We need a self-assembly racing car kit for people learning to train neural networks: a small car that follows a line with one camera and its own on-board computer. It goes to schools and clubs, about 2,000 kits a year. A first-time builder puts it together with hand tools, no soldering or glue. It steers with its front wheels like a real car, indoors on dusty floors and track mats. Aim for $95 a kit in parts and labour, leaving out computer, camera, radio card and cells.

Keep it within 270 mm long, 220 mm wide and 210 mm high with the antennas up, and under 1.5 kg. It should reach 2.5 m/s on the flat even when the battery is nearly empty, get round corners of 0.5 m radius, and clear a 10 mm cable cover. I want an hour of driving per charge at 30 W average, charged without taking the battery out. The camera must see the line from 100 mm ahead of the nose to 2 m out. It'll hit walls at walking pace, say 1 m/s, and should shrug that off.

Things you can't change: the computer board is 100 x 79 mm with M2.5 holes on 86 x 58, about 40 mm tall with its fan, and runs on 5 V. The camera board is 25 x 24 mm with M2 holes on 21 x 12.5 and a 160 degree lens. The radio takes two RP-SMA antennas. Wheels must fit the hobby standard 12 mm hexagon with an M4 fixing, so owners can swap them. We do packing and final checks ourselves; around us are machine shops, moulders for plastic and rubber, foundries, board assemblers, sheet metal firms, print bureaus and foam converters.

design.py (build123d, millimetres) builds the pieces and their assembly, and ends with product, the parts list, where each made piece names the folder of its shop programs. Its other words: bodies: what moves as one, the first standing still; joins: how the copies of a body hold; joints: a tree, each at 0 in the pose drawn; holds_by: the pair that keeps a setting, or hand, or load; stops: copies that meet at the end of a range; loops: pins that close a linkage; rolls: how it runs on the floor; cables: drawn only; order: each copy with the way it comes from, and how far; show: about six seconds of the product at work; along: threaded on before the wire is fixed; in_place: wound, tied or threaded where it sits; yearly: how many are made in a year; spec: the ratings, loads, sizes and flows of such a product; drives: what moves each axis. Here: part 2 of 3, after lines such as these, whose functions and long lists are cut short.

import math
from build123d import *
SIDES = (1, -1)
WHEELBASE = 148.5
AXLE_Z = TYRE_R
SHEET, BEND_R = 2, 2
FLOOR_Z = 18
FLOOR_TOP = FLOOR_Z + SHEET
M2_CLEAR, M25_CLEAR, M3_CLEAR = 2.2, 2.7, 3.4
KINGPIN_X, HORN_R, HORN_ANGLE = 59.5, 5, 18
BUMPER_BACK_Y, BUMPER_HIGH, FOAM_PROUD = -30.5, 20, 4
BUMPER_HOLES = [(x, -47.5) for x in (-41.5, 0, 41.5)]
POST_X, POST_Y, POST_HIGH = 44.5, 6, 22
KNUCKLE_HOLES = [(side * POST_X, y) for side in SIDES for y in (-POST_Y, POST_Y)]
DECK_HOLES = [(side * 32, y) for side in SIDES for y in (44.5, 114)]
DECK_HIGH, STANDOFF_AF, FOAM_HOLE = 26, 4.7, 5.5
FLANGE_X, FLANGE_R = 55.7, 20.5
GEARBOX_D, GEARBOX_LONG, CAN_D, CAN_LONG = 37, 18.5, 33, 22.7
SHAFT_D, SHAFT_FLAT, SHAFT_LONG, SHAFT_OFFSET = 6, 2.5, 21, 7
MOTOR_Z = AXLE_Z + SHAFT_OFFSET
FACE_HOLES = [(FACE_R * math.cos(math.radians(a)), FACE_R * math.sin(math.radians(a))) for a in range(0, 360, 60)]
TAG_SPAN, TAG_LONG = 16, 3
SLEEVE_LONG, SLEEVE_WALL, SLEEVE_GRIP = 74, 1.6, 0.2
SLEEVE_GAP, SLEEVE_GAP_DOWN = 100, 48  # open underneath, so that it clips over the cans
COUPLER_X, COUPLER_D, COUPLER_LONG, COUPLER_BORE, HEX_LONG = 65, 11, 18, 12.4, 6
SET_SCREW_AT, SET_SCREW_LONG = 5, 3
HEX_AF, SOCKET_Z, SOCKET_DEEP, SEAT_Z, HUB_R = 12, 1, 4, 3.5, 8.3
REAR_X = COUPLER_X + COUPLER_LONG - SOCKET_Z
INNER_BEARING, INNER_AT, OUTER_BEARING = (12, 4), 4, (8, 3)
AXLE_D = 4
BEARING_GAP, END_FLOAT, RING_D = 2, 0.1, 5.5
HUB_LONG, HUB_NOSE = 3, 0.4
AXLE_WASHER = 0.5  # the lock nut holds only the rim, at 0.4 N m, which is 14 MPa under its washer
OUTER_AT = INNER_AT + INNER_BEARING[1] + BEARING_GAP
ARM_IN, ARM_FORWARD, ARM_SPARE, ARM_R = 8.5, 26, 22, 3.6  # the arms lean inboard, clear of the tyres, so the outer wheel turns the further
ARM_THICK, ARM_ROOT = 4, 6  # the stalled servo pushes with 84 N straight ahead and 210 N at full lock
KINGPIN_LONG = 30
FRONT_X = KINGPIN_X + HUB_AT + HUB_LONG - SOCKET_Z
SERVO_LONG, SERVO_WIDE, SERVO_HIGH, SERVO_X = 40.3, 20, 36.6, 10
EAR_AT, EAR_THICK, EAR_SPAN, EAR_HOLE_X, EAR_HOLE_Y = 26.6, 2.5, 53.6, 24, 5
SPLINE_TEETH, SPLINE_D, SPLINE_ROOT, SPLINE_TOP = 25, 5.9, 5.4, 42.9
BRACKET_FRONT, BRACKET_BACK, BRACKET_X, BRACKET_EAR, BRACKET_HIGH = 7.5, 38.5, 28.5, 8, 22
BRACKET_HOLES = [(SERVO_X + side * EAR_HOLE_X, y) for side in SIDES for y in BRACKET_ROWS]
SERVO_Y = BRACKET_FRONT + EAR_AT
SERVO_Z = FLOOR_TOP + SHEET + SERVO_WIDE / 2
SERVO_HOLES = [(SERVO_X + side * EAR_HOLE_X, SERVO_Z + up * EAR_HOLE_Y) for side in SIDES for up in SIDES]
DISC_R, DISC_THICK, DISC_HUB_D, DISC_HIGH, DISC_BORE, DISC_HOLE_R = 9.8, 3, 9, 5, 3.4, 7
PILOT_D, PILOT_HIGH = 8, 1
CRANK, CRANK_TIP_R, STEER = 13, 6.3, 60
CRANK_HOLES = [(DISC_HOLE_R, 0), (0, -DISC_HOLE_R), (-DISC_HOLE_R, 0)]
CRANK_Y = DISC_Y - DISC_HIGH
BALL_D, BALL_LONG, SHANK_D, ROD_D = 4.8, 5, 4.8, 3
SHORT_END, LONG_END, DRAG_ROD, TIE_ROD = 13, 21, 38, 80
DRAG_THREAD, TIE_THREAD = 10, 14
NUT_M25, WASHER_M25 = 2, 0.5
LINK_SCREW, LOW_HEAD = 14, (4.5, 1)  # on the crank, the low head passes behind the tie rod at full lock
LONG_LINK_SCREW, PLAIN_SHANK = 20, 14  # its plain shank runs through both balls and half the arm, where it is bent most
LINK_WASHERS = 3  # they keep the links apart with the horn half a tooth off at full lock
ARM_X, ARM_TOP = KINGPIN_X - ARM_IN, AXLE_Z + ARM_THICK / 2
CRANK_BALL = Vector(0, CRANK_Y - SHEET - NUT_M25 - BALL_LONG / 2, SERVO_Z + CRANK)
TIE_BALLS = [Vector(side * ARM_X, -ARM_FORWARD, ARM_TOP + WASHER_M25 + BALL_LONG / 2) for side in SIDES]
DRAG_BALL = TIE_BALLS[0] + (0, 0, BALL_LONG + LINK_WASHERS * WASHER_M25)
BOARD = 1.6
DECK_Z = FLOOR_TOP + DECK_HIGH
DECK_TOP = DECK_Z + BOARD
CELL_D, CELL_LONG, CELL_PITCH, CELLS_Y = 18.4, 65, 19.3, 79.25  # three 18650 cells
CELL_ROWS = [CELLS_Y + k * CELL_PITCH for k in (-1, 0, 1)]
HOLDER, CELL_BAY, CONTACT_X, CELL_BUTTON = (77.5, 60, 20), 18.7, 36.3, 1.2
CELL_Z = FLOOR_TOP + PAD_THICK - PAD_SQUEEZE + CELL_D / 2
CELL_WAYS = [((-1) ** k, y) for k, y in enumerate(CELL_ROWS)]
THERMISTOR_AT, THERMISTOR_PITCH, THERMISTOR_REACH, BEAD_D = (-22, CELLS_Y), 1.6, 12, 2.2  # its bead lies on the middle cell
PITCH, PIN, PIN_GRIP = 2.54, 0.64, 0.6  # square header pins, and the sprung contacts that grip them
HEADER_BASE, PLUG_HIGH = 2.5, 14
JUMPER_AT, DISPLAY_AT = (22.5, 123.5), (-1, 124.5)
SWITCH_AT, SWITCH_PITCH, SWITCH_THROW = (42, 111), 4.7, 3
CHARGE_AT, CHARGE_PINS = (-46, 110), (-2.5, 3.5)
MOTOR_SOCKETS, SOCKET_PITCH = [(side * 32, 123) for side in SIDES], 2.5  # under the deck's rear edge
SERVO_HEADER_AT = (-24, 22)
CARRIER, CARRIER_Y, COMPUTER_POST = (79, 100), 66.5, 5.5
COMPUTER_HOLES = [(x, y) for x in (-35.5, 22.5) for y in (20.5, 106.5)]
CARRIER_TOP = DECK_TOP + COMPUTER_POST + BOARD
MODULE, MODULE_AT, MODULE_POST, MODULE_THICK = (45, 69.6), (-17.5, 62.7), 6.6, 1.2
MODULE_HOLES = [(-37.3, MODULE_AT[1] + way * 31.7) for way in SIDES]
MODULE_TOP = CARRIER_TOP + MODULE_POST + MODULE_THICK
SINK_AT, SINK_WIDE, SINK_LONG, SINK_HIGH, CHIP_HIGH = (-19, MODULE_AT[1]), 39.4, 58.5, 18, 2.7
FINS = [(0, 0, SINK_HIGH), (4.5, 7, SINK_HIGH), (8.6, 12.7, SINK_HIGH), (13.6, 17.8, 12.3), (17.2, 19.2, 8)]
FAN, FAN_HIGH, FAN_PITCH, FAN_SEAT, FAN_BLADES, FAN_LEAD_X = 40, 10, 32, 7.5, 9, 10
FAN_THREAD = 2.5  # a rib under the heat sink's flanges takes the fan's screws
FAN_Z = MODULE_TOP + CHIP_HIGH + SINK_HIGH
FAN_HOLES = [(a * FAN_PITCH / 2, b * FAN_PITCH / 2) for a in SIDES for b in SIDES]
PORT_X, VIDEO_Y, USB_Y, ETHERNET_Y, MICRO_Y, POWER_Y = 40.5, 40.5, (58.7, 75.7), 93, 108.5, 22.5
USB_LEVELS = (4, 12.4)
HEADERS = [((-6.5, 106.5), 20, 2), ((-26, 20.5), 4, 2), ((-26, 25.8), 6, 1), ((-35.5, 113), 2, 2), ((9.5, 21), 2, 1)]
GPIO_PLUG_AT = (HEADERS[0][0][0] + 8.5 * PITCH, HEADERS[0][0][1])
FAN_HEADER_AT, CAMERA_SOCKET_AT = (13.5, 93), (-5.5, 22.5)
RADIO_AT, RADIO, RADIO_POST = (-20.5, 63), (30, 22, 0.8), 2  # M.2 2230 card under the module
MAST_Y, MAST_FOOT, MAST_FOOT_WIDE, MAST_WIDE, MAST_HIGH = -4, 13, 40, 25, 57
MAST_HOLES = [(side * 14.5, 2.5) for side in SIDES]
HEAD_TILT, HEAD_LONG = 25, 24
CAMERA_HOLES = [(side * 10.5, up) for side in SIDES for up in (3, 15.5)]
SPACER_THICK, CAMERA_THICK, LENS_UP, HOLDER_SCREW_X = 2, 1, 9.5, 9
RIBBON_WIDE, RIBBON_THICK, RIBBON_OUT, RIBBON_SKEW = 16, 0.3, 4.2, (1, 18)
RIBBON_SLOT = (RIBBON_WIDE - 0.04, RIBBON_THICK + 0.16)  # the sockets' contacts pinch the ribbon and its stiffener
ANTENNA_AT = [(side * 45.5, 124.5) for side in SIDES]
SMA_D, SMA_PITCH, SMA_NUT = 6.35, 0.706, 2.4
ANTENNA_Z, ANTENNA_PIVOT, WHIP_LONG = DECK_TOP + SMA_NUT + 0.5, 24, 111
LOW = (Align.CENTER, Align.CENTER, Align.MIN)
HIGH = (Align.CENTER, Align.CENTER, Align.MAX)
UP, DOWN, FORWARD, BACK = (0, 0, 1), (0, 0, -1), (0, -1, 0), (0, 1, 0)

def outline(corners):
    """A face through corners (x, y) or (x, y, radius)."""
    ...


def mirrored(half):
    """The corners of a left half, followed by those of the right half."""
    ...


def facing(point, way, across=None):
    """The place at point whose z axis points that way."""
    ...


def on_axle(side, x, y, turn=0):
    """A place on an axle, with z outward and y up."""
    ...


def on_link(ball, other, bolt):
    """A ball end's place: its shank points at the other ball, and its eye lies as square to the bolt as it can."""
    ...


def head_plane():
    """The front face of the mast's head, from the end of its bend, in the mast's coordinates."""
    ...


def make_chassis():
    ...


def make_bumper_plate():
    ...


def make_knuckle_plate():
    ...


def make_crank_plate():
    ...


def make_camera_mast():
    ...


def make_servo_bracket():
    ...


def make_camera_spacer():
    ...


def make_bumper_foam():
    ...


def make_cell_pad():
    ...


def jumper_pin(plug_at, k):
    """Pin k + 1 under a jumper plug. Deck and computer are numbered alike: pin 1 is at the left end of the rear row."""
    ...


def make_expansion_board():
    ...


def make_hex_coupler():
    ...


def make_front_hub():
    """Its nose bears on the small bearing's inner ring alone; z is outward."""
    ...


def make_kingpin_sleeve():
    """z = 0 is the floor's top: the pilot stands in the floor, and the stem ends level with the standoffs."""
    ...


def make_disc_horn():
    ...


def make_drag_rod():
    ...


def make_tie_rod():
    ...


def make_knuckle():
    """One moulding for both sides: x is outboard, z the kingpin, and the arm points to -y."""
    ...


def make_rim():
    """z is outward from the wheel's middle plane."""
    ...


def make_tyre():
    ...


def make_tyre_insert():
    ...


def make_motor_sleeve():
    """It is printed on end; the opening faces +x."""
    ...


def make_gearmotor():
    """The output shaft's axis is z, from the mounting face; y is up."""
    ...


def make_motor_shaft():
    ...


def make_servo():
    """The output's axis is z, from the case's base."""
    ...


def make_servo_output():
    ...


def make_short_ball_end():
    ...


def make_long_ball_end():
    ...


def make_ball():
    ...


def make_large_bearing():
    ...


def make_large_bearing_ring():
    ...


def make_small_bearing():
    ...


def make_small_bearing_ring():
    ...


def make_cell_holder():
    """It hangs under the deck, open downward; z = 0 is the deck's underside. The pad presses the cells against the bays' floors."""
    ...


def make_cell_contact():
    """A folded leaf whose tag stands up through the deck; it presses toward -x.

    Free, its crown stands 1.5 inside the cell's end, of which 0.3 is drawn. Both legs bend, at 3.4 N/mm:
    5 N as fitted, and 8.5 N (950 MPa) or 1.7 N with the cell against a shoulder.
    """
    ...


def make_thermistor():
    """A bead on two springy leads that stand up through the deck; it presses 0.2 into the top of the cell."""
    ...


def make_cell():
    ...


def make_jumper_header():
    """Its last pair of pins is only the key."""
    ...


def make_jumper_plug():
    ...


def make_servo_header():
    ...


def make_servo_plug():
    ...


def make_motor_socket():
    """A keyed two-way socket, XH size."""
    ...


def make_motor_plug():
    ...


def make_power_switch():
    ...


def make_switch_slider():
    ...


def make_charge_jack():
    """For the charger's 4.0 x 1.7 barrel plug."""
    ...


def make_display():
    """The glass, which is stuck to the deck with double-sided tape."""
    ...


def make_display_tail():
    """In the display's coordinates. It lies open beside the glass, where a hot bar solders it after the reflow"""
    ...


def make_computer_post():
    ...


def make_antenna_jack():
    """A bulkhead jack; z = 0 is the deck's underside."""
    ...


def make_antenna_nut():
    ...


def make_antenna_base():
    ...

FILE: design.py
def make_antenna_whip():
    """The origin is its pivot; it folds toward +y."""
    cap = WHIP_LONG - 12
    with BuildPart() as part:
        with BuildSketch(Plane.XZ):
            with BuildLine():
                Polyline((0, WHIP_LONG), (0, -5.8), (4.5, -5.8), (4.85, 5.4), (4.55, 5.7), (4.85, 6))
                Spline((4.85, 6), (4.8, 30), (4.6, 52), (3.5, 76), (3.05, cap - 0.6))
                Polyline((3.05, cap - 0.6), (2.6, cap - 0.3), (3.05, cap), (2.9, WHIP_LONG - 2.2))
                RadiusArc((2.9, WHIP_LONG - 2.2), (0.7, WHIP_LONG), -2.2)
                Line((0.7, WHIP_LONG), (0, WHIP_LONG))
            make_face()
        revolve(axis=Axis.Z)
        with Locations((0, 2.48, 2.52)):
            Box(3.7, 10, 10, align=HIGH, mode=Mode.SUBTRACT)
        with BuildSketch(Plane.YZ):
            with Locations((4, -4)):
                Rectangle(8, 8)
            Circle(5.85, mode=Mode.SUBTRACT)
        extrude(amount=6, both=True, mode=Mode.SUBTRACT)
        Cylinder(1.02, 12, rotation=(0, 90, 0), mode=Mode.SUBTRACT)
    return part.part


# ---------------------------------------------------------------- bought units: computer, fan and camera

def make_carrier_board():
    """z = 0 is its top face."""
    with BuildPart() as part:
        with BuildSketch():
            with Locations((0, CARRIER_Y)):
                RectangleRounded(*CARRIER, 2)
        extrude(amount=-BOARD)
        with Locations(COMPUTER_HOLES):
            Hole(M25_CLEAR / 2)
        with Locations((5.5, MODULE_AT[1], 0)):  # the module's edge socket
            Box(8, MODULE[1] + 4, 9.4, align=LOW)
        with Locations((*MODULE_AT, MODULE_POST)):
            Box(*MODULE, MODULE_THICK, align=LOW, mode=Mode.SUBTRACT)
        with Locations((RADIO_AT[0] + RADIO[0] / 2, RADIO_AT[1], 0)):  # the radio card's socket
            Box(6, RADIO[1] + 2, 4, align=LOW)
        with Locations((*RADIO_AT, RADIO_POST)):
            Box(*RADIO, align=LOW, mode=Mode.SUBTRACT)
        with Locations((RADIO_AT[0] - RADIO[0] / 2, RADIO_AT[1], 0)):
            Cylinder(2.4, RADIO_POST, align=LOW)
            Cylinder(2 / 2, 2 * RADIO_POST, mode=Mode.SUBTRACT)
        with Locations(CAMERA_SOCKET_AT):
            Box(21, 4.5, 5.5, align=LOW)
        with Locations((CAMERA_SOCKET_AT[0], CAMERA_SOCKET_AT[1] - 0.1, 1.5)):
            Box(*RIBBON_SLOT, 4, align=LOW, mode=Mode.SUBTRACT)
        with Locations((PORT_X - 6.5, POWER_Y, 0)):  # barrel jack
            Box(13, 9, 6.5, align=LOW)
        with Locations((PORT_X - 1.75, POWER_Y, 0)):
            Box(3.5, 9, 11, align=LOW)
        with Locations(facing((PORT_X, POWER_Y, 6.5), (1, 0, 0))):
            Cylinder(4, 13, align=HIGH)
            Hole(3.1, 9)
            Cylinder(1, 9, align=HIGH)
        for at, columns, rows in HEADERS:
            with Locations(at):
                Box(columns * PITCH, rows * PITCH, HEADER_BASE, align=LOW)
        with Locations(FAN_HEADER_AT):
            Box(5, 10.2, 3, align=LOW)
            with GridLocations(0, PITCH, 1, 4):
                Box(PIN, PIN, 9, align=LOW)
        with Locations((-36.5, RADIO_AT[1], 0)), GridLocations(0, 36, 1, 2), GridLocations(0, 9, 1, 3):  # chips along the edges
            Box(3, 4, 1.2, align=LOW)
        with Locations((15.5, 24, 0)), GridLocations(3, 4, 2, 3):
            Box(2, 2.5, 1, align=LOW)
        with Locations((-38, RADIO_AT[1], 0)), GridLocations(0, 9, 1, 6), GridLocations(0, 1.6, 1, 2):
            Box(1.6, 0.8, 0.7, align=LOW)
        with Locations((31, 113.5, 0)), GridLocations(3.5, 0, 3, 1):
            Box(2, 2.5, 1, align=LOW)
        with Locations((CAMERA_SOCKET_AT[0], CAMERA_SOCKET_AT[1] - 3, 0)), GridLocations(2, 0, 8, 1):  # the camera socket's feet
            Box(0.4, 1.6, 0.3, align=LOW)
    return part.part


def make_header_pins():
    with BuildPart() as part:
        for at, columns, rows in HEADERS:
            with Locations((*at, HEADER_BASE)), GridLocations(PITCH, PITCH, columns, rows):
                Box(PIN, PIN, 6, align=LOW)
    return part.part


def make_module_post():
    with BuildPart() as part:
        Cylinder(2, MODULE_POST, align=LOW)
        Hole(2 / 2)
    return part.part


def port(deep, wide, high, mouths, fingers=0):
    """A socket's shell with its mouths (height of the middle, width, height) at x = 0, and spring fingers in its roof and sides."""
    with BuildPart() as part:
        with Locations((-deep / 2, 0, 0)):
            Box(deep, wide, high, align=LOW)
        fillet(part.edges().filter_by(Axis.X).group_by(Axis.Z)[-1], 0.6)
        for z, mouth_wide, mouth_high in mouths:
            with Locations((0, 0, z)):
                Box(min(18, 1.5 * deep), mouth_wide, mouth_high, mode=Mode.SUBTRACT)
        if fingers:
            roof = [Plane((-5.5, (k - (fingers - 1) / 2) * wide / 2, high)) for k in range(fingers)]
            with BuildSketch(*roof, *[Plane((-5.5, side * wide / 2, z), (1, 0, 0), (0, side, 0)) for side in SIDES for z, *_ in mouths]):
                Rectangle(7, 2.6)
                with Locations((-0.5, 0)):
                    Rectangle(7, 1.6, mode=Mode.SUBTRACT)
            extrude(amount=-0.3, mode=Mode.SUBTRACT)
    return part.part


def make_video_port():
    """HDMI below and DisplayPort above, each with its tongue and keyed corners."""
    mouths = [(3.3, 14, 4.5), (15.2, 16, 4.8)]
    with BuildPart() as part:
        add(port(18, 17, 18.5, mouths, fingers=2))
        for (z, wide, high), keyed in zip(mouths, (SIDES, (1,))):
            with BuildSketch(Plane.YZ.offset(-9)):
                with Locations((0, z + 0.4)):
                    Rectangle(wide - 3.5, 1.3)
                for side in keyed:
                    Polygon(*[(side * (wide / 2 - a), z - high / 2 + b) for a, b in ((0, 0), (0, 1.4), (1.8, 0))][::side], align=None)
            extrude(amount=8.4)
        with Locations((0, 0, 9.2)):  # the spacer between the two shells
            Box(1, 16, 5.6, mode=Mode.SUBTRACT)
    return part.part


def make_usb_port():
    with BuildPart() as part:
        add(port(17.5, 14.5, 16, [(z, 12.6, 5.2) for z in USB_LEVELS], fingers=2))
        with Locations([(0, 0, z) for z in USB_LEVELS]):
            add(make_usb_tongue(), mode=Mode.SUBTRACT)
    return part.part


def make_usb_tongue():
    with BuildPart() as part:
        with Locations((-6.7, 0, 1.2)):
            Box(12.6, 11, 1.8)
    return part.part


def make_ethernet_port():
    with BuildPart() as part:
        add(port(21.5, 16, 14, [(8.3, 11.8, 7), (3.6, 6, 3)]))
        with Locations([(0, side * 5.6, 2.4) for side in SIDES]):  # the lamps' windows
            Box(0.8, 3, 2, mode=Mode.SUBTRACT)
    return part.part


def make_micro_usb_port():
    return port(5.5, 7.5, 2.8, [(1.4, 6.8, 1.9)])


def make_processor_module():
    """z = 0 is its top face."""
    with BuildPart() as part:
        with Locations(MODULE_AT):
            Box(*MODULE, MODULE_THICK, align=HIGH)
        with Locations(SINK_AT):
            Box(26, 44, CHIP_HIGH, align=LOW)
        with Locations((-37.5, MODULE_AT[1], 0)), GridLocations(0, 7, 1, 8):
            Box(2.5, 3.5, 1.2, align=LOW)
        with Locations(MODULE_AT), GridLocations(5, MODULE[1] - 5, 6, 2):  # chips before and behind the heat sink
            Box(3, 2, 0.9, align=LOW)
        with Locations(MODULE_HOLES):
            Hole(M2_CLEAR / 2)
    return part.part


def make_heat_sink():
    half = SINK_WIDE / 2
    with BuildPart() as part:
        with BuildSketch(Plane.XZ):
            with BuildLine():
                Polyline((-half, 3.6), (-half, 0), (half, 0), (half, 3.6))
                ThreePointArc((half, 3.6), (0, 5), (-half, 3.6))
            make_face()
            for side in SIDES:
                for root, tip, high in FINS:
                    Polygon((side * root - 0.65, 3), (side * root + 0.65, 3), (side * tip + 0.5, high), (side * tip - 0.5, high), align=None)
                with Locations((side * (half + FINS[2][1]) / 2, SINK_HIGH - 0.8)):
                    Rectangle(half - FINS[2][1], 1.6)
                with Locations((side * FAN_PITCH / 2, SINK_HIGH - FAN_THREAD / 2)):
                    Rectangle(5, FAN_THREAD)
        extrude(amount=SINK_LONG / 2, both=True)
        with Locations([(x, y, SINK_HIGH) for x, y in FAN_HOLES]):
            Hole(2.5 / 2, FAN_THREAD)
    return part.part


def make_radio_card():
    with BuildPart() as part:
        Box(*RADIO, align=LOW)
        with Locations((1, 0, 0)):
            Box(17, 19, 2.2, align=LOW)
        with Locations((-11.5, 0, 0)), GridLocations(0, 13, 1, 2):
            Cylinder(1, 2.2, align=LOW)
        with Locations((-RADIO[0] / 2, 0)):
            Hole(1.3)
    return part.part


def make_fan_frame():
    with BuildPart() as part:
        with BuildSketch():
            RectangleRounded(FAN, FAN, 2.5)
        extrude(amount=FAN_HIGH)
        Hole(FAN / 2 - 1)
        Cylinder(11, 1.4, align=LOW)
        with PolarLocations(14.7, 4, 20):
            Box(9.6, 2, 1.4, align=LOW)
        Cylinder(4, 6, align=LOW)
        with Locations((0, 0, 6)):
            Hole(1.02, 5)
        with Locations([(x, y, FAN_HIGH) for x, y in FAN_HOLES]):
            CounterBoreHole(M25_CLEAR / 2 + 0.1, 2.7, FAN_HIGH - FAN_SEAT)
        with BuildSketch(Plane.XY.offset(FAN_HIGH)):  # pockets between the wall, the ring and the screws' bosses
            RectangleRounded(FAN - 1.8, FAN - 1.8, 1.6)
            Circle(FAN / 2 - 0.1, mode=Mode.SUBTRACT)
            with Locations(FAN_HOLES):
                Circle(3.5, mode=Mode.SUBTRACT)
            with GridLocations(FAN, FAN, 2, 2):
                Rectangle(FAN - FAN_PITCH, FAN - FAN_PITCH, mode=Mode.SUBTRACT)
        extrude(amount=FAN_SEAT - FAN_HIGH, mode=Mode.SUBTRACT)
        with Locations((FAN_LEAD_X - 2, -FAN / 2, 2)):  # the slit that holds the lead
            Box(10, 1.2, 1.3, mode=Mode.SUBTRACT)
    return part.part


def make_fan_rotor():
    low, high = 2, FAN_HIGH - 0.6
    blade = Face(Wire.make_polygon([(10, -0.4, low), (15, 0.2, low), (18.2, 1.6, low), (18.1, 3.2, low), (15, 1.7, low), (10, 0.9, low)]))
    with BuildPart() as part:
        with Locations((0, 0, low)):
            Cylinder(11, high + 0.3 - low, align=LOW)
        fillet(part.edges().sort_by(Axis.Z)[-1], 0.6)
        with Locations((0, 0, high + 0.3)):
            Hole(0.9, 0.3)
        with PolarLocations(0, FAN_BLADES):
            add(Solid.extrude_linear_with_rotation(blade, (0, 0, low), (0, 0, high - low - 0.5), 30))
        with Locations((0, 0, 6.05)):
            Cylinder(9, 6, align=HIGH, mode=Mode.SUBTRACT)
            Cylinder(1, 4.9, align=HIGH)
    return part.part


def make_fan_plug():
    with BuildPart() as part:
        Box(4.6, 10.2, 11, align=LOW)
        with Locations((2.6, 0, 2)), GridLocations(0, 5, 1, 2):
            Box(0.8, 0.8, 9, align=LOW)
        with GridLocations(0, PITCH, 1, 4):
            Box(PIN_GRIP, PIN_GRIP, 6.5, align=LOW, mode=Mode.SUBTRACT)
    return part.part


def make_camera():
    """Board, lens holder and lens barrel; z = 0 is the board's back."""
    with BuildPart() as part:
        extrude(outline(mirrored([(MAST_WIDE / 2, 0.8, 1), (MAST_WIDE / 2, HEAD_LONG + 0.8, 1)])), CAMERA_THICK)
        with Locations(CAMERA_HOLES):
            Hole(M2_CLEAR / 2)
        with Locations((0, LENS_UP, CAMERA_THICK)):
            Box(13.5, 13.5, 3.5, align=LOW)
        with BuildSketch(Plane.XY.offset(CAMERA_THICK)):
            with Locations((0, LENS_UP)):
                SlotOverall(22, 4)
        extrude(amount=2.8)
        with Locations([(side * HOLDER_SCREW_X, LENS_UP, CAMERA_THICK + 2.8) for side in SIDES]):  # the holder's screws end here
            Hole(0.8, 0.5)
        with Locations((0, 17.6, CAMERA_THICK)), GridLocations(2.2, 0, 7, 1):  # small parts
            Box(1.4, 0.8, 0.6, align=LOW)
        with Locations((0, LENS_UP, CAMERA_THICK)), GridLocations(15.2, 8, 2, 2):
            Box(0.8, 1.6, 0.6, align=LOW)
        with BuildSketch(Plane.XZ.offset(-LENS_UP)):
            threads = [(5.9 - 0.3 * (k % 2), 11.5 + 0.25 * k) for k in range(7)]
            Polygon((0, 4), (6.7, 4), (6.7, 9), (5.9, 9), (5.9, 10.2), (6.4, 10.2), (6.4, 11.5), *threads, (7, 13), (7, 13.8), (6.8, 14), (7, 14.2),
                    (7, 17), (6.4, 17.8), (5.2, 17.8), (4.6, 17.4), (4.6, 17), (0, 17), align=None)
        revolve(axis=Axis((0, LENS_UP, 0), UP))
    return part.part


def make_camera_lens():
    with BuildPart() as part:
        with BuildSketch(Plane.XZ):
            with BuildLine():
                Polyline((0, 1.6), (0, 0), (4.6, 0), (4.6, 0.5))
                TangentArc((0, 1.6), (4.6, 0.5), tangent=(1, 0))
            make_face()
        revolve(axis=Axis.Z)
    return part.part


def make_camera_socket():
    """In the camera's coordinates."""
    with BuildPart() as part:
        with Locations((0, HEAD_LONG - 2.8, CAMERA_THICK)):
            Box(20.5, 5.6, 2.6, align=LOW)
        with Locations((0, HEAD_LONG - 1.5, RIBBON_OUT - SPACER_THICK + 0.1)):
            Box(RIBBON_SLOT[0], 4, RIBBON_SLOT[1], mode=Mode.SUBTRACT)
    return part.part


def make_camera_latch():
    """The bar that locks the ribbon in the camera's socket, with an ear at each end."""
    with BuildPart() as part:
        with Locations((0, HEAD_LONG + 0.5, CAMERA_THICK)):
            Box(22, 1, 2.6, align=LOW)
        with Locations((0, HEAD_LONG - 1, CAMERA_THICK)), GridLocations(21.25, 0, 2, 1):
            Box(0.75, 2, 2.6, align=LOW)
        with Locations((0, HEAD_LONG, RIBBON_OUT - SPACER_THICK + 0.1)):
            Box(RIBBON_WIDE + 0.2, 3, RIBBON_SLOT[1] + 0.1, mode=Mode.SUBTRACT)
    return part.part


def ribbon_line():
    """The ribbon seen from the side, in the mast's y and z: over the head, down behind the mast, and into the computer's socket."""
    on_head = lambda up, out: tuple(head_plane().from_local_coords((0, up, out)))[1:]
    behind, socket_y = MAST_Y + SHEET + 0.9, CAMERA_SOCKET_AT[1]
    path = [on_head(HEAD_LONG - 3.3, RIBBON_OUT), on_head(HEAD_LONG + 6, RIBBON_OUT), on_head(HEAD_LONG + 6, -SHEET - 0.9), (behind, MAST_HIGH + 1.6),
            (behind, 3.2), (12, 3.2), (15, 12), (13, 26), (socket_y, 26), (socket_y, CARRIER_TOP - DECK_TOP + 1.7)]
    with BuildLine() as line:
        FilletPolyline(*path, radius=[3.5, 3.5, 4, 5, 5, 10, 3.8, 4.6])
    return line.wire()


def ribbon_shift(y):
    """How far the ribbon has moved sideways toward the computer's socket."""
    return CAMERA_SOCKET_AT[0] * min(max((y - RIBBON_SKEW[0]) / (RIBBON_SKEW[1] - RIBBON_SKEW[0]), 0), 1)


def make_ribbon():
    line = ribbon_line()
    with BuildPart() as part:
        with BuildSketch(Plane.YZ):
            with BuildLine():
                add(line)
                offset(amount=RIBBON_THICK / 2, side=Side.BOTH)
            make_face()
        extrude(amount=RIBBON_WIDE, both=True)
        edge = [(ribbon_shift(y), y) for y in (-30, *RIBBON_SKEW, 30)]
        extrude(outline([(x + RIBBON_WIDE / 2, y) for x, y in edge] + [(x - RIBBON_WIDE / 2, y) for x, y in reversed(edge)]), 100, mode=Mode.INTERSECT)
    return part.part


def make_ribbon_tab():
    """The stiffener at the camera's end of the ribbon."""
    with BuildPart() as part:
        Box(RIBBON_WIDE, 7.5, 0.2, align=(Align.CENTER, Align.MIN, Align.MIN))
    return part.part


def make_socket_tab():
    """The stiffener at the computer's end."""
    with BuildPart() as part:
        Box(RIBBON_WIDE, 10, 0.2, align=(Align.CENTER, Align.MIN, Align.MIN))
    return part.part


# ---------------------------------------------------------------- standard parts

def screw(d, long, low_head=None):
    """A cross-recessed pan head screw, ISO 7045, or one with a low head (across, high)."""
    head_d, head = low_head or {2: (4, 1.6), 2.5: (5, 2.1), 3: (5.6, 2.4), 4: (8, 3.1)}[d]
    with BuildPart() as part:
        with BuildSketch(Plane.XZ):
            with BuildLine():
                Polyline((0.3 * head_d, head), (0, head), (0, -long), (0.38 * d, -long), (d / 2, 0.12 * d - long), (d / 2, 0), (head_d / 2, 0), (head_d / 2, 0.4 * head))
                TangentArc((head_d / 2, 0.4 * head), (0.3 * head_d, head), tangent=(0, 1))
            make_face()
        revolve(axis=Axis.Z)
        with Locations((0, 0, head)), PolarLocations(0, 2, 0, 180):
            Box(0.55 * head_d, 0.2 * d, 0.6 * head, align=HIGH, mode=Mode.SUBTRACT)
    return part.part


def make_axle_screw():
    """A button head screw, ISO 7380 M4 x 20, whose low head clears the kingpin."""
    with BuildPart() as part:
        with BuildSketch(Plane.XZ):
            with BuildLine():
                Polyline((1.55, 2.2), (0, 2.2), (0, -20), (1.55, -20), (AXLE_D / 2, -19.5), (AXLE_D / 2, 0), (3.8, 0), (3.8, 0.33))
                ThreePointArc((3.8, 0.33), (2.8, 1.5), (1.55, 2.2))
            make_face()
        revolve(axis=Axis.Z)
        with BuildSketch(Plane.XY.offset(2.2)):
            RegularPolygon(2.5 / 2, 6, major_radius=False)
        extrude(amount=-1.3, mode=Mode.SUBTRACT)
    return part.part


def nut(d, across, high, collar=0.0):
    """A hexagon nut or standoff; collar is the ring that holds a lock nut's insert."""
    with BuildPart() as part:
        with BuildSketch():
            RegularPolygon(across / 2, 6, major_radius=False)
        extrude(amount=high)
        with BuildSketch(Plane.XZ):
            Polygon((0, 0), (across / 2, 0), (0.6 * across, 0.08 * across), (0.6 * across, high - 0.08 * across), (across / 2, high), (0, high), align=None)
        revolve(axis=Axis.Z, mode=Mode.INTERSECT)
        if collar:
            with Locations((0, 0, high)):
                Cone(0.47 * across, 0.4 * across, collar, align=LOW)
        Hole(d / 2)
    return part.part


def washer(bore, d, thick):
    with BuildPart() as part:
        Cylinder(d / 2, thick, align=LOW)
        Hole(bore / 2)
    return part.part


def set_screw(d, long):
    with BuildPart() as part:
        Cylinder(d / 2, long, align=HIGH)
        chamfer(part.edges().sort_by(Axis.Z)[0], 0.45)
        with BuildSketch():
            RegularPolygon(d / 4, 6, major_radius=False)
        extrude(amount=-1.5, mode=Mode.SUBTRACT)
    return part.part


# ---------------------------------------------------------------- the car

# Left front, right front, left rear, right rear: side, x, y, and how far each wheel is turned
WHEELS = [(1, FRONT_X, 0, 0), (-1, FRONT_X, 0, 12), (1, REAR_X, WHEELBASE, 0), (-1, REAR_X, WHEELBASE, 0)]
PLATE_Z = FLOOR_TOP + POST_HIGH
BUMPER_Z = FLOOR_TOP + BUMPER_HIGH

if __name__ == "__main__":
    deck, carrier = Pos(0, 0, DECK_TOP), Pos(0, 0, CARRIER_TOP)
    head = deck * head_plane().location
    lens_board = head * Pos(0, 0, SPACER_THICK)
    servo_axis = facing((0, SERVO_Y, SERVO_Z), FORWARD, (1, 0, 0))
    crank = facing((0, CRANK_Y, SERVO_Z), FORWARD, (1, 0, 0))
    kingpins = [Location((side * KINGPIN_X, 0, AXLE_Z), (0, 90 - 90 * side, 0)) for side in SIDES]
    wheels = [on_axle(*wheel) for wheel in WHEELS]
    on_hub = lambda wheel, z: wheel * Pos(0, 0, z)
    under_deck = lambda at: facing((*at, DECK_Z), DOWN, (1, 0, 0))
    balls = [facing(CRANK_BALL, FORWARD), Pos(DRAG_BALL), *[Pos(ball) for ball in TIE_BALLS]]

    rim, tyre, insert, knuckle = make_rim(), make_tyre(), make_tyre_insert(), make_knuckle()
    knuckle_plate, coupler, gearmotor, motor_shaft = make_knuckle_plate(), make_hex_coupler(), make_gearmotor(), make_motor_shaft()
    short_end, long_end, ball = make_short_ball_end(), make_long_ball_end(), make_ball()
    large, large_ring, small, small_ring = make_large_bearing(), make_large_bearing_ring(), make_small_bearing(), make_small_bearing_ring()
    cell, contact, computer_post, module_post = make_cell(), make_cell_contact(), make_computer_post(), make_module_post()
    motor_socket, motor_plug, jumper_plug, usb_port, usb_tongue = make_motor_socket(), make_motor_plug(), make_jumper_plug(), make_usb_port(), make_usb_tongue()
    jack, jack_nut, antenna_base, whip = make_antenna_jack(), make_antenna_nut(), make_antenna_base(), make_antenna_whip()
    m3x4, m3x5, m3x6, m3x8 = (screw(3, long) for long in (4, 5, 6, 8))
    m25x6, m25x10 = (screw(2.5, long) for long in (6, 10))
    m2x3, m2x5, m2x30, m4x8, m4_set = screw(2, 3), screw(2, 5), screw(2, KINGPIN_LONG), screw(4, 8), set_screw(4, SET_SCREW_LONG)

    m3_nut, m25_nut, m25_lock, m4_lock = nut(3, 5.5, 2.4), nut(2.5, 5, NUT_M25), nut(2.5, 5, NUT_M25, 0.75), nut(4, 7, 3.2, 1.8)
    bumper_post, knuckle_post, deck_post = (nut(3, STANDOFF_AF, high) for high in (BUMPER_HIGH, POST_HIGH, DECK_HIGH))
    axle_screw, m2_lock, kingpin_sleeve, front_hub = make_axle_screw(), nut(2, 4, 1.6, 0.6), make_kingpin_sleeve(), make_front_hub()
    link_screw, long_link_screw = screw(2.5, LINK_SCREW, LOW_HEAD), screw(2.5, LONG_LINK_SCREW)
    m4_washer, bearing_spacer, m25_washer = washer(4.3, 8, AXLE_WASHER), washer(AXLE_D + 0.1, RING_D, BEARING_GAP), washer(M25_CLEAR, 6, WASHER_M25)

    assembly = Compound(children=[
        Location((0, 0, FLOOR_Z)) * make_chassis(),  # Chassis-1
        *[on_axle(side, FLANGE_X, WHEELBASE) * gearmotor for side in SIDES],  # Gearmotor
        *[on_axle(side, FLANGE_X, WHEELBASE) * motor_shaft for side in SIDES],  # Motor shaft
        *[facing((side * (FLANGE_X + SHEET), WHEELBASE + y, MOTOR_Z + z), (side, 0, 0)) * m3x5 for side in SIDES for y, z in FACE_HOLES[::2]],  # Motor screw
        facing((-SLEEVE_LONG / 2, WHEELBASE, MOTOR_Z), (1, 0, 0), FORWARD) * Rot(0, 0, SLEEVE_GAP_DOWN) * make_motor_sleeve(),  # Motor sleeve-1
        *[on_axle(side, COUPLER_X, WHEELBASE) * coupler for side in SIDES],  # Hex coupler
        *[facing((side * (COUPLER_X + SET_SCREW_AT), WHEELBASE, AXLE_Z + SHAFT_FLAT + SET_SCREW_LONG), UP) * m4_set for side in SIDES],  # Set screw
        *[wheel * rim for wheel in wheels],  # Rim
        *[wheel * insert for wheel in wheels],  # Tyre insert
        *[wheel * tyre for wheel in wheels],  # Tyre
        *[on_hub(wheel, SEAT_Z) * m4x8 for wheel in wheels[2:]],  # Wheel screw

        Location((SERVO_X, 0, FLOOR_TOP)) * make_servo_bracket(),  # Servo bracket-1
        *[Location((x, y, FLOOR_TOP + SHEET)) * m3x8 for x, y in BRACKET_HOLES],  # Bracket screw
        *[facing((x, y, FLOOR_Z), DOWN) * m3_nut for x, y in BRACKET_HOLES],  # Bracket nut
        servo_axis * make_servo(),  # Servo-1
        servo_axis * make_servo_output(),  # Servo output-1
        *[facing((x, BRACKET_FRONT - EAR_THICK, z), FORWARD) * m3x8 for x, z in SERVO_HOLES],  # Servo screw
        *[facing((x, BRACKET_FRONT + SHEET, z), BACK, (1, 0, 0)) * m3_nut for x, z in SERVO_HOLES],  # Servo nut
        crank * Pos(0, 0, -DISC_HIGH) * make_disc_horn(),  # Disc horn-1
        crank * Pos(0, 0, PILOT_HIGH) * m3x6,  # Horn screw-1
        crank * make_crank_plate(),  # Crank plate-1
        *[crank * Pos(x, y, SHEET) * m3x5 for x, y in CRANK_HOLES],  # Crank screw

        *[kingpin * knuckle for kingpin in kingpins],  # Knuckle
        *[on_axle(side, KINGPIN_X + INNER_AT, 0) * large for side in SIDES],  # Large bearing
        *[on_axle(side, KINGPIN_X + INNER_AT, 0) * large_ring for side in SIDES],  # Large bearing ring
        *[on_axle(side, KINGPIN_X + OUTER_AT, 0) * small for side in SIDES],  # Small bearing
        *[on_axle(side, KINGPIN_X + OUTER_AT, 0) * small_ring for side in SIDES],  # Small bearing ring
        *[facing((side * (KINGPIN_X + INNER_AT), 0, AXLE_Z), (-side, 0, 0)) * axle_screw for side in SIDES],  # Axle screw
        *[on_axle(side, KINGPIN_X + OUTER_AT - BEARING_GAP, 0) * bearing_spacer for side in SIDES],  # Bearing spacer
        *[on_hub(wheel, SOCKET_Z - HUB_LONG) * front_hub for wheel in wheels[:2]],  # Front hub
        *[on_hub(wheel, SEAT_Z) * m4_washer for wheel in wheels[:2]],  # Axle washer
        *[on_hub(wheel, SEAT_Z + AXLE_WASHER) * m4_lock for wheel in wheels[:2]],  # Axle nut
        *[Location((side * KINGPIN_X, 0, FLOOR_TOP)) * kingpin_sleeve for side in SIDES],  # Kingpin sleeve
        *[facing((side * KINGPIN_X, 0, FLOOR_Z), DOWN, BACK) * m2_lock for side in SIDES],  # Kingpin nut
        *[Location((x, y, FLOOR_TOP)) * knuckle_post for x, y in KNUCKLE_HOLES],  # Knuckle standoff
        *[Location((0, 0, PLATE_Z), (0, 0, 90 - 90 * side)) * knuckle_plate for side in SIDES],  # Knuckle plate
        *[Location((side * KINGPIN_X, 0, PLATE_Z + SHEET)) * m2x30 for side in SIDES],  # Kingpin
        *[Location((x, y, PLATE_Z + SHEET)) * m3x6 for x, y in KNUCKLE_HOLES],  # Plate screw

        *[place * ball for place in balls[:2]],  # Drag ball
        *[place * ball for place in balls[2:]],  # Tie ball
        on_link(CRANK_BALL, DRAG_BALL, FORWARD) * short_end,  # Short ball end-1
        on_link(DRAG_BALL, CRANK_BALL, UP) * short_end,  # Short ball end-2
        *[on_link(a, b, UP) * long_end for a, b in (TIE_BALLS, TIE_BALLS[::-1])],  # Long ball end
        facing((CRANK_BALL + DRAG_BALL) / 2, DRAG_BALL - CRANK_BALL) * make_drag_rod(),  # Drag rod-1
        facing((TIE_BALLS[0] + TIE_BALLS[1]) / 2, (1, 0, 0)) * make_tie_rod(),  # Tie rod-1
        balls[0] * Pos(0, 0, BALL_LONG / 2) * link_screw,  # Link screw-1
        balls[3] * Pos(0, 0, BALL_LONG / 2) * link_screw,  # Link screw-2
        balls[1] * Pos(0, 0, BALL_LONG / 2) * long_link_screw,  # Long link screw-1
        *[balls[2] * Pos(0, 0, BALL_LONG / 2 + k * WASHER_M25) * m25_washer for k in range(LINK_WASHERS)],  # Link washer
        *[Location((side * ARM_X, -ARM_FORWARD, ARM_TOP)) * m25_washer for side in SIDES],  # Link washer
        crank * Pos(0, CRANK, SHEET) * m25_nut,  # Spacer nut-1
        facing((0, CRANK_Y, SERVO_Z + CRANK), BACK, (1, 0, 0)) * m25_lock,  # Link nut-1
        *[facing((side * ARM_X, -ARM_FORWARD, ARM_TOP - ARM_THICK), DOWN) * m25_lock for side in SIDES],  # Link nut

        *[Location((x, y, FLOOR_TOP)) * bumper_post for x, y in BUMPER_HOLES],  # Bumper standoff
        Location((0, 0, FLOOR_TOP)) * make_bumper_foam(),  # Bumper foam-1
        Location((0, 0, BUMPER_Z)) * make_bumper_plate(),  # Bumper plate-1
        *[Location((x, y, BUMPER_Z + SHEET)) * m3x6 for x, y in BUMPER_HOLES],  # Bumper screw
        *[Location((x, y, FLOOR_TOP)) * deck_post for x, y in DECK_HOLES],  # Deck standoff
        *[facing((x, y, FLOOR_Z), DOWN) * m3x6 for x, y in BUMPER_HOLES + KNUCKLE_HOLES + DECK_HOLES],  # Floor screw
        Location((0, 0, FLOOR_TOP)) * make_cell_pad(),  # Cell pad-1

        Location((0, 0, DECK_Z)) * make_expansion_board(),  # Expansion board-1
        *[deck * Pos(x, y) * m3x6 for x, y in DECK_HOLES],  # Deck screw
        Location((0, CELLS_Y, DECK_Z)) * make_cell_holder(),  # Cell holder-1
        *[Location((side * CONTACT_X, y, DECK_Z), (0, 0, 90 - 90 * side)) * contact for y in CELL_ROWS for side in SIDES],  # Cell contact
        *[facing((-way * CELL_LONG / 2, y, CELL_Z), (way, 0, 0)) * cell for way, y in CELL_WAYS],  # Cell
        Location((*THERMISTOR_AT, DECK_Z)) * make_thermistor(),  # Thermistor-1
        Location((*SWITCH_AT, DECK_Z)) * make_power_switch(),  # Power switch-1
        Location((SWITCH_AT[0], SWITCH_AT[1] - SWITCH_THROW / 2, DECK_Z)) * make_switch_slider(),  # Switch slider-1
        Location((*CHARGE_AT, DECK_Z)) * make_charge_jack(),  # Charge jack-1
        deck * Pos(*DISPLAY_AT) * make_display(),  # Display-1
        deck * Pos(*DISPLAY_AT) * make_display_tail(),  # Display tail-1
        *[under_deck(at) * motor_socket for at in MOTOR_SOCKETS],  # Motor socket
        *[under_deck(at) * Pos(0, 0, 2) * motor_plug for at in MOTOR_SOCKETS],  # Motor plug
        under_deck(SERVO_HEADER_AT) * make_servo_header(),  # Servo header-1
        under_deck(SERVO_HEADER_AT) * Pos(0, 0, HEADER_BASE) * make_servo_plug(),  # Servo plug-1
        deck * Pos(JUMPER_AT[0] - PITCH / 2, JUMPER_AT[1]) * make_jumper_header(),  # Jumper header-1
        deck * Pos(*JUMPER_AT, HEADER_BASE) * jumper_plug,  # Jumper plug-1
        carrier * Pos(*GPIO_PLUG_AT, HEADER_BASE) * jumper_plug,  # Jumper plug-2
        *[deck * Pos(x, y) * computer_post for x, y in COMPUTER_HOLES],  # Computer post
        *[Location((x, y, DECK_Z)) * jack for x, y in ANTENNA_AT],  # Antenna jack
        *[deck * Pos(x, y) * jack_nut for x, y in ANTENNA_AT],  # Antenna nut
        *[Location((x, y, ANTENNA_Z)) * antenna_base for x, y in ANTENNA_AT],  # Antenna base
        *[Location((x, y, ANTENNA_Z + ANTENNA_PIVOT)) * whip for x, y in ANTENNA_AT],  # Antenna whip

        carrier * make_carrier_board(),  # Carrier board-1
        carrier * make_header_pins(),  # Header pins-1
        *[carrier * Pos(x, y) * module_post for x, y in MODULE_HOLES],  # Module post
        carrier * Pos(PORT_X, VIDEO_Y) * make_video_port(),  # Video port-1
        *[carrier * Pos(PORT_X, y) * usb_port for y in USB_Y],  # USB port
        *[carrier * Pos(PORT_X, y, z) * usb_tongue for y in USB_Y for z in USB_LEVELS],  # USB tongue
        carrier * Pos(PORT_X, ETHERNET_Y) * make_ethernet_port(),  # Ethernet port-1
        carrier * Pos(PORT_X, MICRO_Y) * make_micro_usb_port(),  # Micro USB port-1
        *[carrier * Pos(x, y) * m25x6 for x, y in COMPUTER_HOLES],  # Computer screw
        carrier * Pos(*RADIO_AT, RADIO_POST) * make_radio_card(),  # Radio card-1
        carrier * Pos(RADIO_AT[0] - RADIO[0] / 2, RADIO_AT[1], RADIO_POST + RADIO[2]) * m2x3,  # Radio screw-1
        Location((0, 0, MODULE_TOP)) * make_processor_module(),  # Processor module-1
        Location((*SINK_AT, MODULE_TOP + CHIP_HIGH)) * make_heat_sink(),  # Heat sink-1
        *[Location((x, y, MODULE_TOP)) * m2x5 for x, y in MODULE_HOLES],  # Module screw
        Location((*SINK_AT, FAN_Z)) * make_fan_frame(),  # Fan frame-1
        Location((*SINK_AT, FAN_Z)) * make_fan_rotor(),  # Fan rotor-1
        *[Location((*SINK_AT, FAN_Z + FAN_SEAT)) * Pos(x, y) * m25x10 for x, y in FAN_HOLES],  # Fan screw
        carrier * Pos(*FAN_HEADER_AT, 3) * make_fan_plug(),  # Fan plug-1

        deck * make_camera_mast(),  # Camera mast-1
        *[under_deck(at) * m3x4 for at in MAST_HOLES],  # Mast screw
        head * make_camera_spacer(),  # Camera spacer-1
        lens_board * make_camera(),  # Camera-1
        lens_board * Pos(0, LENS_UP, 17) * make_camera_lens(),  # Camera lens-1
        lens_board * make_camera_socket(),  # Camera socket-1
        lens_board * make_camera_latch(),  # Camera latch-1
        *[lens_board * Pos(x, y, CAMERA_THICK) * m2x5 for x, y in CAMERA_HOLES],  # Camera screw
        deck * make_ribbon(),  # Ribbon-1
        head * Pos(0, HEAD_LONG - 3.2, RIBBON_OUT + RIBBON_THICK / 2) * make_ribbon_tab(),  # Ribbon tab-1
        facing((CAMERA_SOCKET_AT[0], CAMERA_SOCKET_AT[1] - RIBBON_THICK / 2, CARRIER_TOP + 1.8), FORWARD, (1, 0, 0)) * make_socket_tab(),  # Socket tab-1
    ])


def copies(name, *numbers):
    """copies("Rim", 4) names Rim-1 to Rim-4; copies("Rim", 3, 4) names Rim-3 to Rim-4."""
    first, last = (1, *numbers)[-2:]
    return [f"{name}-{k}" for k in range(first, last + 1)]


def made(folder, material, finish, **more):
    return {"folder": folder, "material": material, "finish": finish, **more}


def bought(name, material, finish, grams, **more):
    return {"bought": name, "material": material, "finish": finish, "grams": grams, **more}


def thread(d, pitch, start, end, male=False):
    return {"male": male, "d": d, "pitch": pitch, "from": list(start), "to": list(end)}


def standoff(high):
    return bought(f"hexagon standoff M3 x {high}, female at both ends", "brass", "brass", 0.11 * high, threads=[thread(3, 0.5, (0, 0, 0), (0, 0, high))])


def rod_threads(long, threaded):
    return [thread(ROD_D, 0.5, (0, 0, way * long / 2), (0, 0, way * (long / 2 - threaded)), male=True) for way in SIDES]


def put(names, way=UP, travel=30, **more):
    return {"put": [names] if isinstance(names, str) else names, "from": list(way), "travel": travel, **more}


def wire(d, colour, points, leaves, arrives):
    """A wire on the frame through points, with its directions at both ends."""
    ways = [leaves, *[(Vector(b) - Vector(a)).normalized() for a, b in zip(points, points[2:])], arrives]
    return {"d": d, "finish": f"{colour} plastic", "through": [["frame", [round(v, 2) for v in point], [round(v, 3) for v in way]] for point, way in zip(points, ways)]}


def motor_wires():
    """Leads of 140: from the tags, through the sleeve's opening, in one slack turn behind the cells, and up into the plug."""
    tag_x, plug_z = FLANGE_X - GEARBOX_LONG - CAN_LONG - TAG_LONG + 1, DECK_Z - 9.5
    for side, (x, y) in zip(SIDES, MOTOR_SOCKETS):
        for way, colour in zip(SIDES, ("red", "black")):
            pin, step = abs(x) - way * SOCKET_PITCH / 2, 0.75 * way
            slack = [(7 + step, 130, 30), (4 + step, 120, 28.5), (9, 113 + step, 28.5), (20, 112.8 + step, 29), (26.5, 113.5 + step, 36), (20, 115 + step, 43),
                     (10, 116.5 + step, 43), (3.5, 118.5 + step, 38), (9, 122 + step, 32), (19, 125 + step, 26), (pin - 4.5, y + 1 + step, 25.5), (pin, y, 31)]
            points = [(tag_x, WHEELBASE - 1.25, MOTOR_Z + way * TAG_SPAN / 2), (9 + step, WHEELBASE - 9, MOTOR_Z - 3 + way * 5), *slack, (pin, y, plug_z)]
            yield wire(1.3, colour, [(side * px, py, pz) for px, py, pz in points], FORWARD, UP)


def servo_wires():
    """From the servo's grommet, in one loop under the deck's right side, up into the plug."""
    x, y = SERVO_HEADER_AT
    for k, colour in zip((-1, 0, 1), ("#5a3018", "red", "orange")):
        step = 1.3 * k
        points = [(-14, SERVO_Y - 4.5, SERVO_Z + step), (-27, 31, 31 + step), (-36 + step, 24, 26), (-37 + step, 15, 33), (-36 + step, 25, 42),
                  (-33 + step, 37, 34), (x - 3 + 1.6 * k, y + 8, 23.5), (x + k * PITCH, y + 3.5, 24), (x + k * PITCH, y, DECK_Z - HEADER_BASE - PLUG_HIGH)]
        yield wire(1.2, colour, points, (-1, 0, 0), UP)


def jumper_wires():
    """Pins 1 to 6 of the deck straight to pins 1 to 6 of the computer: 3.3 V, 5 V, data, 5 V, clock, ground."""
    rise = HEADER_BASE + PLUG_HIGH
    for k, colour in enumerate(("red", "red", "yellow", "green", "black", "blue")):
        start, end = (*jumper_pin(JUMPER_AT, k), DECK_TOP + rise), (*jumper_pin(GPIO_PLUG_AT, k), CARRIER_TOP + rise)
        crown = ((JUMPER_AT[0] + GPIO_PLUG_AT[0]) / 2 + (2.5 - k) * 1.7, (start[1] + end[1]) / 2, 85.5)
        yield wire(1.4, colour, [start, (start[0] - 1, start[1] - 1, 78), crown, (end[0] + 0.5, end[1] + 0.5, 78), end], UP, DOWN)


def fan_wires():
    """From the fan's front edge in an arch to the left, then back between the module's socket and the ports.

    The header's pins 1 to 3, from the rear, are ground (black), 5 V (red) and the speed signal (yellow); pin 4 stays free.
    """
    x, y = FAN_HEADER_AT
    for k, colour, pin in zip((-1, 0, 1), ("black", "yellow", "red"), (1, 3, 2)):
        step, way = 1.3 * k, (2.5 - pin) * PITCH
        points = [(SINK_AT[0] + FAN_LEAD_X - step, SINK_AT[1] - FAN / 2 + 0.6, FAN_Z + 2), (-4, 38.5 - step, 90), (5, 39 - step, 96.5), (13, 35 - step, 84), (15 + step, 33, 67),
                  (15 + step, 44, 59), (15.5 + step, 72, 61), (x + step, y - 12 + way / 2, 71), (x + step / 2, y - 5 + way, 75 + way / 2), (x, y + way, CARRIER_TOP + 14)]
        yield wire(1.1, colour, points, FORWARD, DOWN)


def ribbon_cores():
    """The ribbon's outer conductors, ground and 3.3 V, from the contacts on the camera's board to those on the computer's."""
    line, foot = ribbon_line(), head_plane().from_local_coords((0, HEAD_LONG - 5, SPACER_THICK + CAMERA_THICK)) + (0, 0, DECK_TOP)
    middle = [tuple(foot), *[(ribbon_shift(p.X), p.X, DECK_TOP + p.Y) for p in (line @ (k / 60) for k in range(61))], (*CAMERA_SOCKET_AT, CARRIER_TOP)]
    for side in SIDES:
        yield wire(RIBBON_THICK / 3, "white", [(x + side * (RIBBON_WIDE / 2 - 1), y, z) for x, y, z in middle], head_plane().z_dir, DOWN)


def antenna_leads():
    """From each jack down and forward, clear of the motor leads, up the deck's right edge and in under the module to the radio card."""
    (left_x, y), (right_x, _) = ANTENNA_AT
    tail, card_x, card_z = DECK_Z - 9, RADIO_AT[0] - 12.5, CARRIER_TOP + RADIO_POST + 1.7
    left = [(left_x, y, tail), (45, 122, 28), (42, 113, 27), (35, 110.3, 27), (0, 110.3, 27), (-36, 110.3, 27), (-45, 105, 25.5), (-47, 90, 21.5), (-44, 58, 28), (-43.5, 48, 47), (-42, 50, 57), (card_x, RADIO_AT[1] - 6.5, card_z)]
    right = [(right_x, y, tail), (right_x, 121, 27), (-44, 102, 22.5), (-43.5, 86, 31), (-43.5, 86, 48), (-42, 80, 57.5), (card_x, RADIO_AT[1] + 6.5, card_z)]
    return [wire(0.8, "black", points, DOWN, (1, 0, 0)) for points in (left, right)]


def front_wheel(k):
    return [f"{name}-{k}" for name in ("Rim", "Tyre", "Tyre insert", "Axle screw", "Bearing spacer", "Front hub", "Axle washer", "Axle nut", "Large bearing ring", "Small bearing ring")]


def rear_wheel(k):
    return [f"{name}-{k + 2}" for name in ("Rim", "Tyre", "Tyre insert")] + [f"{name}-{k}" for name in ("Motor shaft", "Hex coupler", "Set screw", "Wheel screw")]


def wheel_steps(k):
    out = (WHEELS[k - 1][0], 0, 0)
    return [{"group": f"wheel {k}", "steps": [{"put": [f"Rim-{k}"]}, put(f"Tyre insert-{k}", out), put(f"Tyre-{k}", out)]}, put(f"@wheel {k}", out, 40)]


def drive_steps(k, side):
    return [{"put": [f"Gearmotor-{k}", f"Motor shaft-{k}"], "path": [[-side * 22, 0, 0], [0, 0, 50]]}, put(copies("Motor screw", 3 * k - 2, 3 * k), (side, 0, 0), 15)]


def rear_wheel_steps(k, side):
    out = (side, 0, 0)
    return [put(f"Hex coupler-{k}", out, 20), put(f"Set screw-{k}", UP, 15), *wheel_steps(k + 2), put(f"Wheel screw-{k}", out, 25)]


def knuckle_steps(k, side):
    """The hub is drawn tight while the axle screw's socket is still open; the wheel comes later, so that the kingpin's ends lie free."""
    out, inward = (side, 0, 0), (-side, 0, 0)
    steps = [{"put": [f"Knuckle-{k}"]}, put([f"Large bearing-{k}", f"Large bearing ring-{k}"], inward, 15), put(f"Axle screw-{k}", inward), put(f"Bearing spacer-{k}", out, 20),
             put([f"Small bearing-{k}", f"Small bearing ring-{k}"], out, 15), put(f"Front hub-{k}", out, 15)]
    return [put(f"Kingpin sleeve-{k}"), {"group": f"knuckle {k}", "steps": steps}, put(f"@knuckle {k}"), put(f"Knuckle plate-{k}"),
            put(f"Kingpin-{k}", UP, 35), put(copies("Plate screw", 2 * k - 1, 2 * k), UP, 15), put(f"Kingpin nut-{k}", DOWN, 15)]


def front_wheel_steps(k, side):
    """The wheel itself holds the axle, by the hub's hexagon, while its nut is turned."""
    out = (side, 0, 0)
    return [*wheel_steps(k), put(f"Axle washer-{k}", out, 25), put(f"Axle nut-{k}", out, 25)]


def link_steps(name, rod_name, end, ball_name, along):
    steps = [{"put": [rod_name]}, put([f"{end}-1", f"{ball_name}-1"], along, 15), put([f"{end}-2", f"{ball_name}-2"], -along, 15)]
    return {"group": name, "steps": steps}


GREEN, BLACK = "#5fc233 anodised", "black plastic"
GEARMOTOR = "DC gear motor GM37-520, 12 V, 1:6.3, 1170 rpm, 2.5 A stalled"
SERVO = "servo MG996R, 6 V, 1.08 N m, 2.5 A stalled"
COMPUTER = "Jetson Nano carrier board, 5 V"
PROCESSOR = "Jetson Nano module with heat sink, 5 V 10 W"
CAMERA = "camera module IMX219, 160 degrees, 3.3 V"
RIBBON = "flat ribbon cable, 15 ways, 1 mm pitch"
HOLDER_NAME = "cell holder 3 x 18650 with leaf contacts, 10 A"
DISPLAY = "OLED panel 0.91 inch, 128 x 32, SSD1306, I2C, 3.3 V, with solder tail"
SWITCH = "slide switch SS12D06, 6 A, with detent"
ANTENNA = "antenna 2.4 and 5 GHz, RP-SMA, with friction hinge"
FAN_NAME = "fan 4010 with brushless motor, 5 V 0.6 W"
CARRIER_PARTS = ["Carrier board-1", "Header pins-1", *copies("Module post", 2), "Video port-1", *copies("USB port", 2), *copies("USB tongue", 4), "Ethernet port-1", "Micro USB port-1"]
LENS_WAY = tuple(head_plane().z_dir)
SLEEVE_WAY = (0, math.cos(math.radians(SLEEVE_GAP_DOWN)), math.sin(math.radians(SLEEVE_GAP_DOWN)))

product = {
    "name": "AI racing robot car",
    "yearly": 2000,
    "pieces": {
        "Chassis": made("chassis", "aluminium 5052-H32", GREEN),
        "Camera mast": made("camera_mast", "aluminium 5052-H32", GREEN),
        "Bumper plate": made("bumper_plate", "aluminium 5052-H32", GREEN),
        "Knuckle plate": made("knuckle_plate", "aluminium 5052-H32", GREEN),
        "Crank plate": made("crank_plate", "aluminium 5052-H32", GREEN),
        "Servo bracket": made("servo_bracket", "aluminium 5052-H32", "black anodised"),
        "Camera spacer": made("camera_spacer", "acrylic", "#b4e678 plastic"),
        "Bumper foam": made("bumper_foam", "foam", "#1e1e1e foam"),
        "Cell pad": made("cell_pad", "foam", "#1e1e1e foam"),
        "Motor sleeve": made("motor_sleeve", "PETG", "#eef5e4 plastic", flexible=True),
        "Hex coupler": made("hex_coupler", "brass C360", "brass"),
        "Front hub": made("front_hub", "free-cutting steel 11SMnPb30", "zinc steel", threads=[thread(AXLE_D, 0.7, (0, 0, 0), (0, 0, HUB_LONG))]),
        "Kingpin sleeve": made("kingpin_sleeve", "stainless steel 303", "stainless steel"),
        "Disc horn": made("disc_horn", "aluminium 6061-T6", "aluminium"),
        "Drag rod": made("drag_rod", "stainless steel 304", "stainless steel", threads=rod_threads(DRAG_ROD, DRAG_THREAD)),
        "Tie rod": made("tie_rod", "stainless steel 304", "stainless steel", threads=rod_threads(TIE_ROD, TIE_THREAD)),
        "Knuckle": made("knuckle", "PA6-GF30", BLACK),
        "Rim": made("rim", "ABS", "#2a62e0 chrome"),
        "Tyre": made("tyre", "rubber NR", "black rubber", flexible=True),
        "Tyre insert": made("tyre_insert", "foam", "grey foam"),
        "Expansion board": made("expansion_board", "FR4", BLACK),

        "Gearmotor": bought(GEARMOTOR, "steel", "aluminium", 142, threads=[thread(3, 0.5, (x, y + SHAFT_OFFSET, 0), (x, y + SHAFT_OFFSET, -4.5)) for x, y in FACE_HOLES]),
        "Motor shaft": bought(GEARMOTOR, "steel", "steel", 8),
        "Servo": bought(SERVO, "ABS", BLACK, 51),
        "Servo output": bought(SERVO, "brass", "brass", 2, threads=[thread(3, 0.5, (0, 0, SPLINE_TOP), (0, 0, SPLINE_TOP - 5.5))]),
        # Each rod cuts its own thread in the nylon ball ends, which grip it without a lock nut and let the toe be set
        "Short ball end": bought("ball link M3, 4.8 ball, short", "PA6", BLACK, 0.3, threads=[thread(ROD_D, 0.5, (SHORT_END, 0, 0), (SHORT_END / 2 - 1, 0, 0))]),
        "Drag ball": bought("ball link M3, 4.8 ball, short", "brass", "brass", 0.3),
        "Long ball end": bought("ball link M3, 4.8 ball, long", "PA6", BLACK, 0.4, threads=[thread(ROD_D, 0.5, (LONG_END, 0, 0), (LONG_END / 2 - 1, 0, 0))]),
        "Tie ball": bought("ball link M3, 4.8 ball, long", "brass", "brass", 0.3),
        "Large bearing": bought("ball bearing 604ZZ, 4 x 12 x 4", "steel", "steel", 1.7),
        "Large bearing ring": bought("ball bearing 604ZZ, 4 x 12 x 4", "steel", "steel", 0.4),
        "Small bearing": bought("ball bearing MR84ZZ, 4 x 8 x 3", "steel", "steel", 0.4),
        "Small bearing ring": bought("ball bearing MR84ZZ, 4 x 8 x 3", "steel", "steel", 0.2),
        "Axle washer": bought("small washer ISO 7092, 4.3 x 8 x 0.5", "steel", "zinc steel", 0.14),
        "Bearing spacer": bought("bearing spacer 4 x 5.5 x 2", "steel", "steel", 0.17),
        "Kingpin": bought("pan head screw DIN 7985 M2 x 30, class 8.8", "steel", "zinc steel", 0.7, threads=[thread(2, 0.4, (0, 0, -KINGPIN_LONG), (0, 0, 0), male=True)]),
        "Link screw": bought("low head screw M2.5 x 14, cross recess, class 10.9", "steel", "zinc steel", 0.55, threads=[thread(2.5, 0.45, (0, 0, -LINK_SCREW), (0, 0, 0), male=True)]),
        "Long link screw": bought("pan head screw M2.5 x 20, part threaded, class 10.9", "steel", "zinc steel", 1,
                                  threads=[thread(2.5, 0.45, (0, 0, -LONG_LINK_SCREW), (0, 0, -PLAIN_SHANK), male=True)]),
        "Bumper standoff": standoff(BUMPER_HIGH),
        "Knuckle standoff": standoff(POST_HIGH),
        "Deck standoff": standoff(DECK_HIGH),

        "Cell holder": bought(HOLDER_NAME, "PA6", BLACK, 20),
        "Cell contact": bought(HOLDER_NAME, "stainless spring steel 301", "nickel", 0.5, flexible=True),
        "Cell": {"bought": "CELL 18650", "finish": "#f0b4d2 plastic", "grams": 45},
        "Power switch": bought(SWITCH, "PA6", BLACK, 1.6),
        "Switch slider": bought(SWITCH, "PA6", BLACK, 0.2),
        "Charge jack": bought("charge socket 4.0 x 1.7, 12.6 V 2 A", "PA6", BLACK, 1),
        "Thermistor": bought("bead thermistor NTC 100k, B 3950, with insulated leads", "steel", BLACK, 0.05, flexible=True),
        "Display": bought(DISPLAY, "glass", "#0a0c1e plastic", 1.5),
        "Display tail": bought(DISPLAY, "copper", "#c8821e plastic", 0.05, flexible=True),
        "Motor socket": bought("socket XH, 2 ways, 3 A", "PA6", "white plastic", 0.3),
        "Motor plug": bought("plug XH, 2 ways, 3 A", "PA6", "white plastic", 0.2),
        "Servo header": bought("pin header 1 x 3, 3 A a pin", "PA6", BLACK, 0.2),
        "Servo plug": bought("servo plug, 3 ways, 3 A", "PA6", BLACK, 0.4),
        "Jumper header": bought("pin header 2 x 4, 3 A a pin", "PA6", BLACK, 0.5),
        "Jumper plug": bought("jumper plug 2 x 3, keyed, 3 A a pin", "PA6", BLACK, 0.8),
        "Computer post": bought("solder standoff M2.5 x 5.5", "steel", "tin", 0.8, threads=[thread(2.5, 0.45, (0, 0, COMPUTER_POST), (0, 0, -1.4))]),
        "Antenna jack": bought("RP-SMA bulkhead jack with coaxial lead", "brass", "gold", 3, threads=[thread(SMA_D, SMA_PITCH, (0, 0, 10.5), (0, 0, 0), male=True)]),
        "Antenna nut": bought("SMA nut 1/4-36", "brass", "gold", 0.5, threads=[thread(SMA_D, SMA_PITCH, (0, 0, 0), (0, 0, SMA_NUT))]),
        "Antenna base": bought(ANTENNA, "PC", BLACK, 4, threads=[thread(SMA_D, SMA_PITCH, (0, 0, 0), (0, 0, 7))]),
        "Antenna whip": bought(ANTENNA, "PC", BLACK, 6),
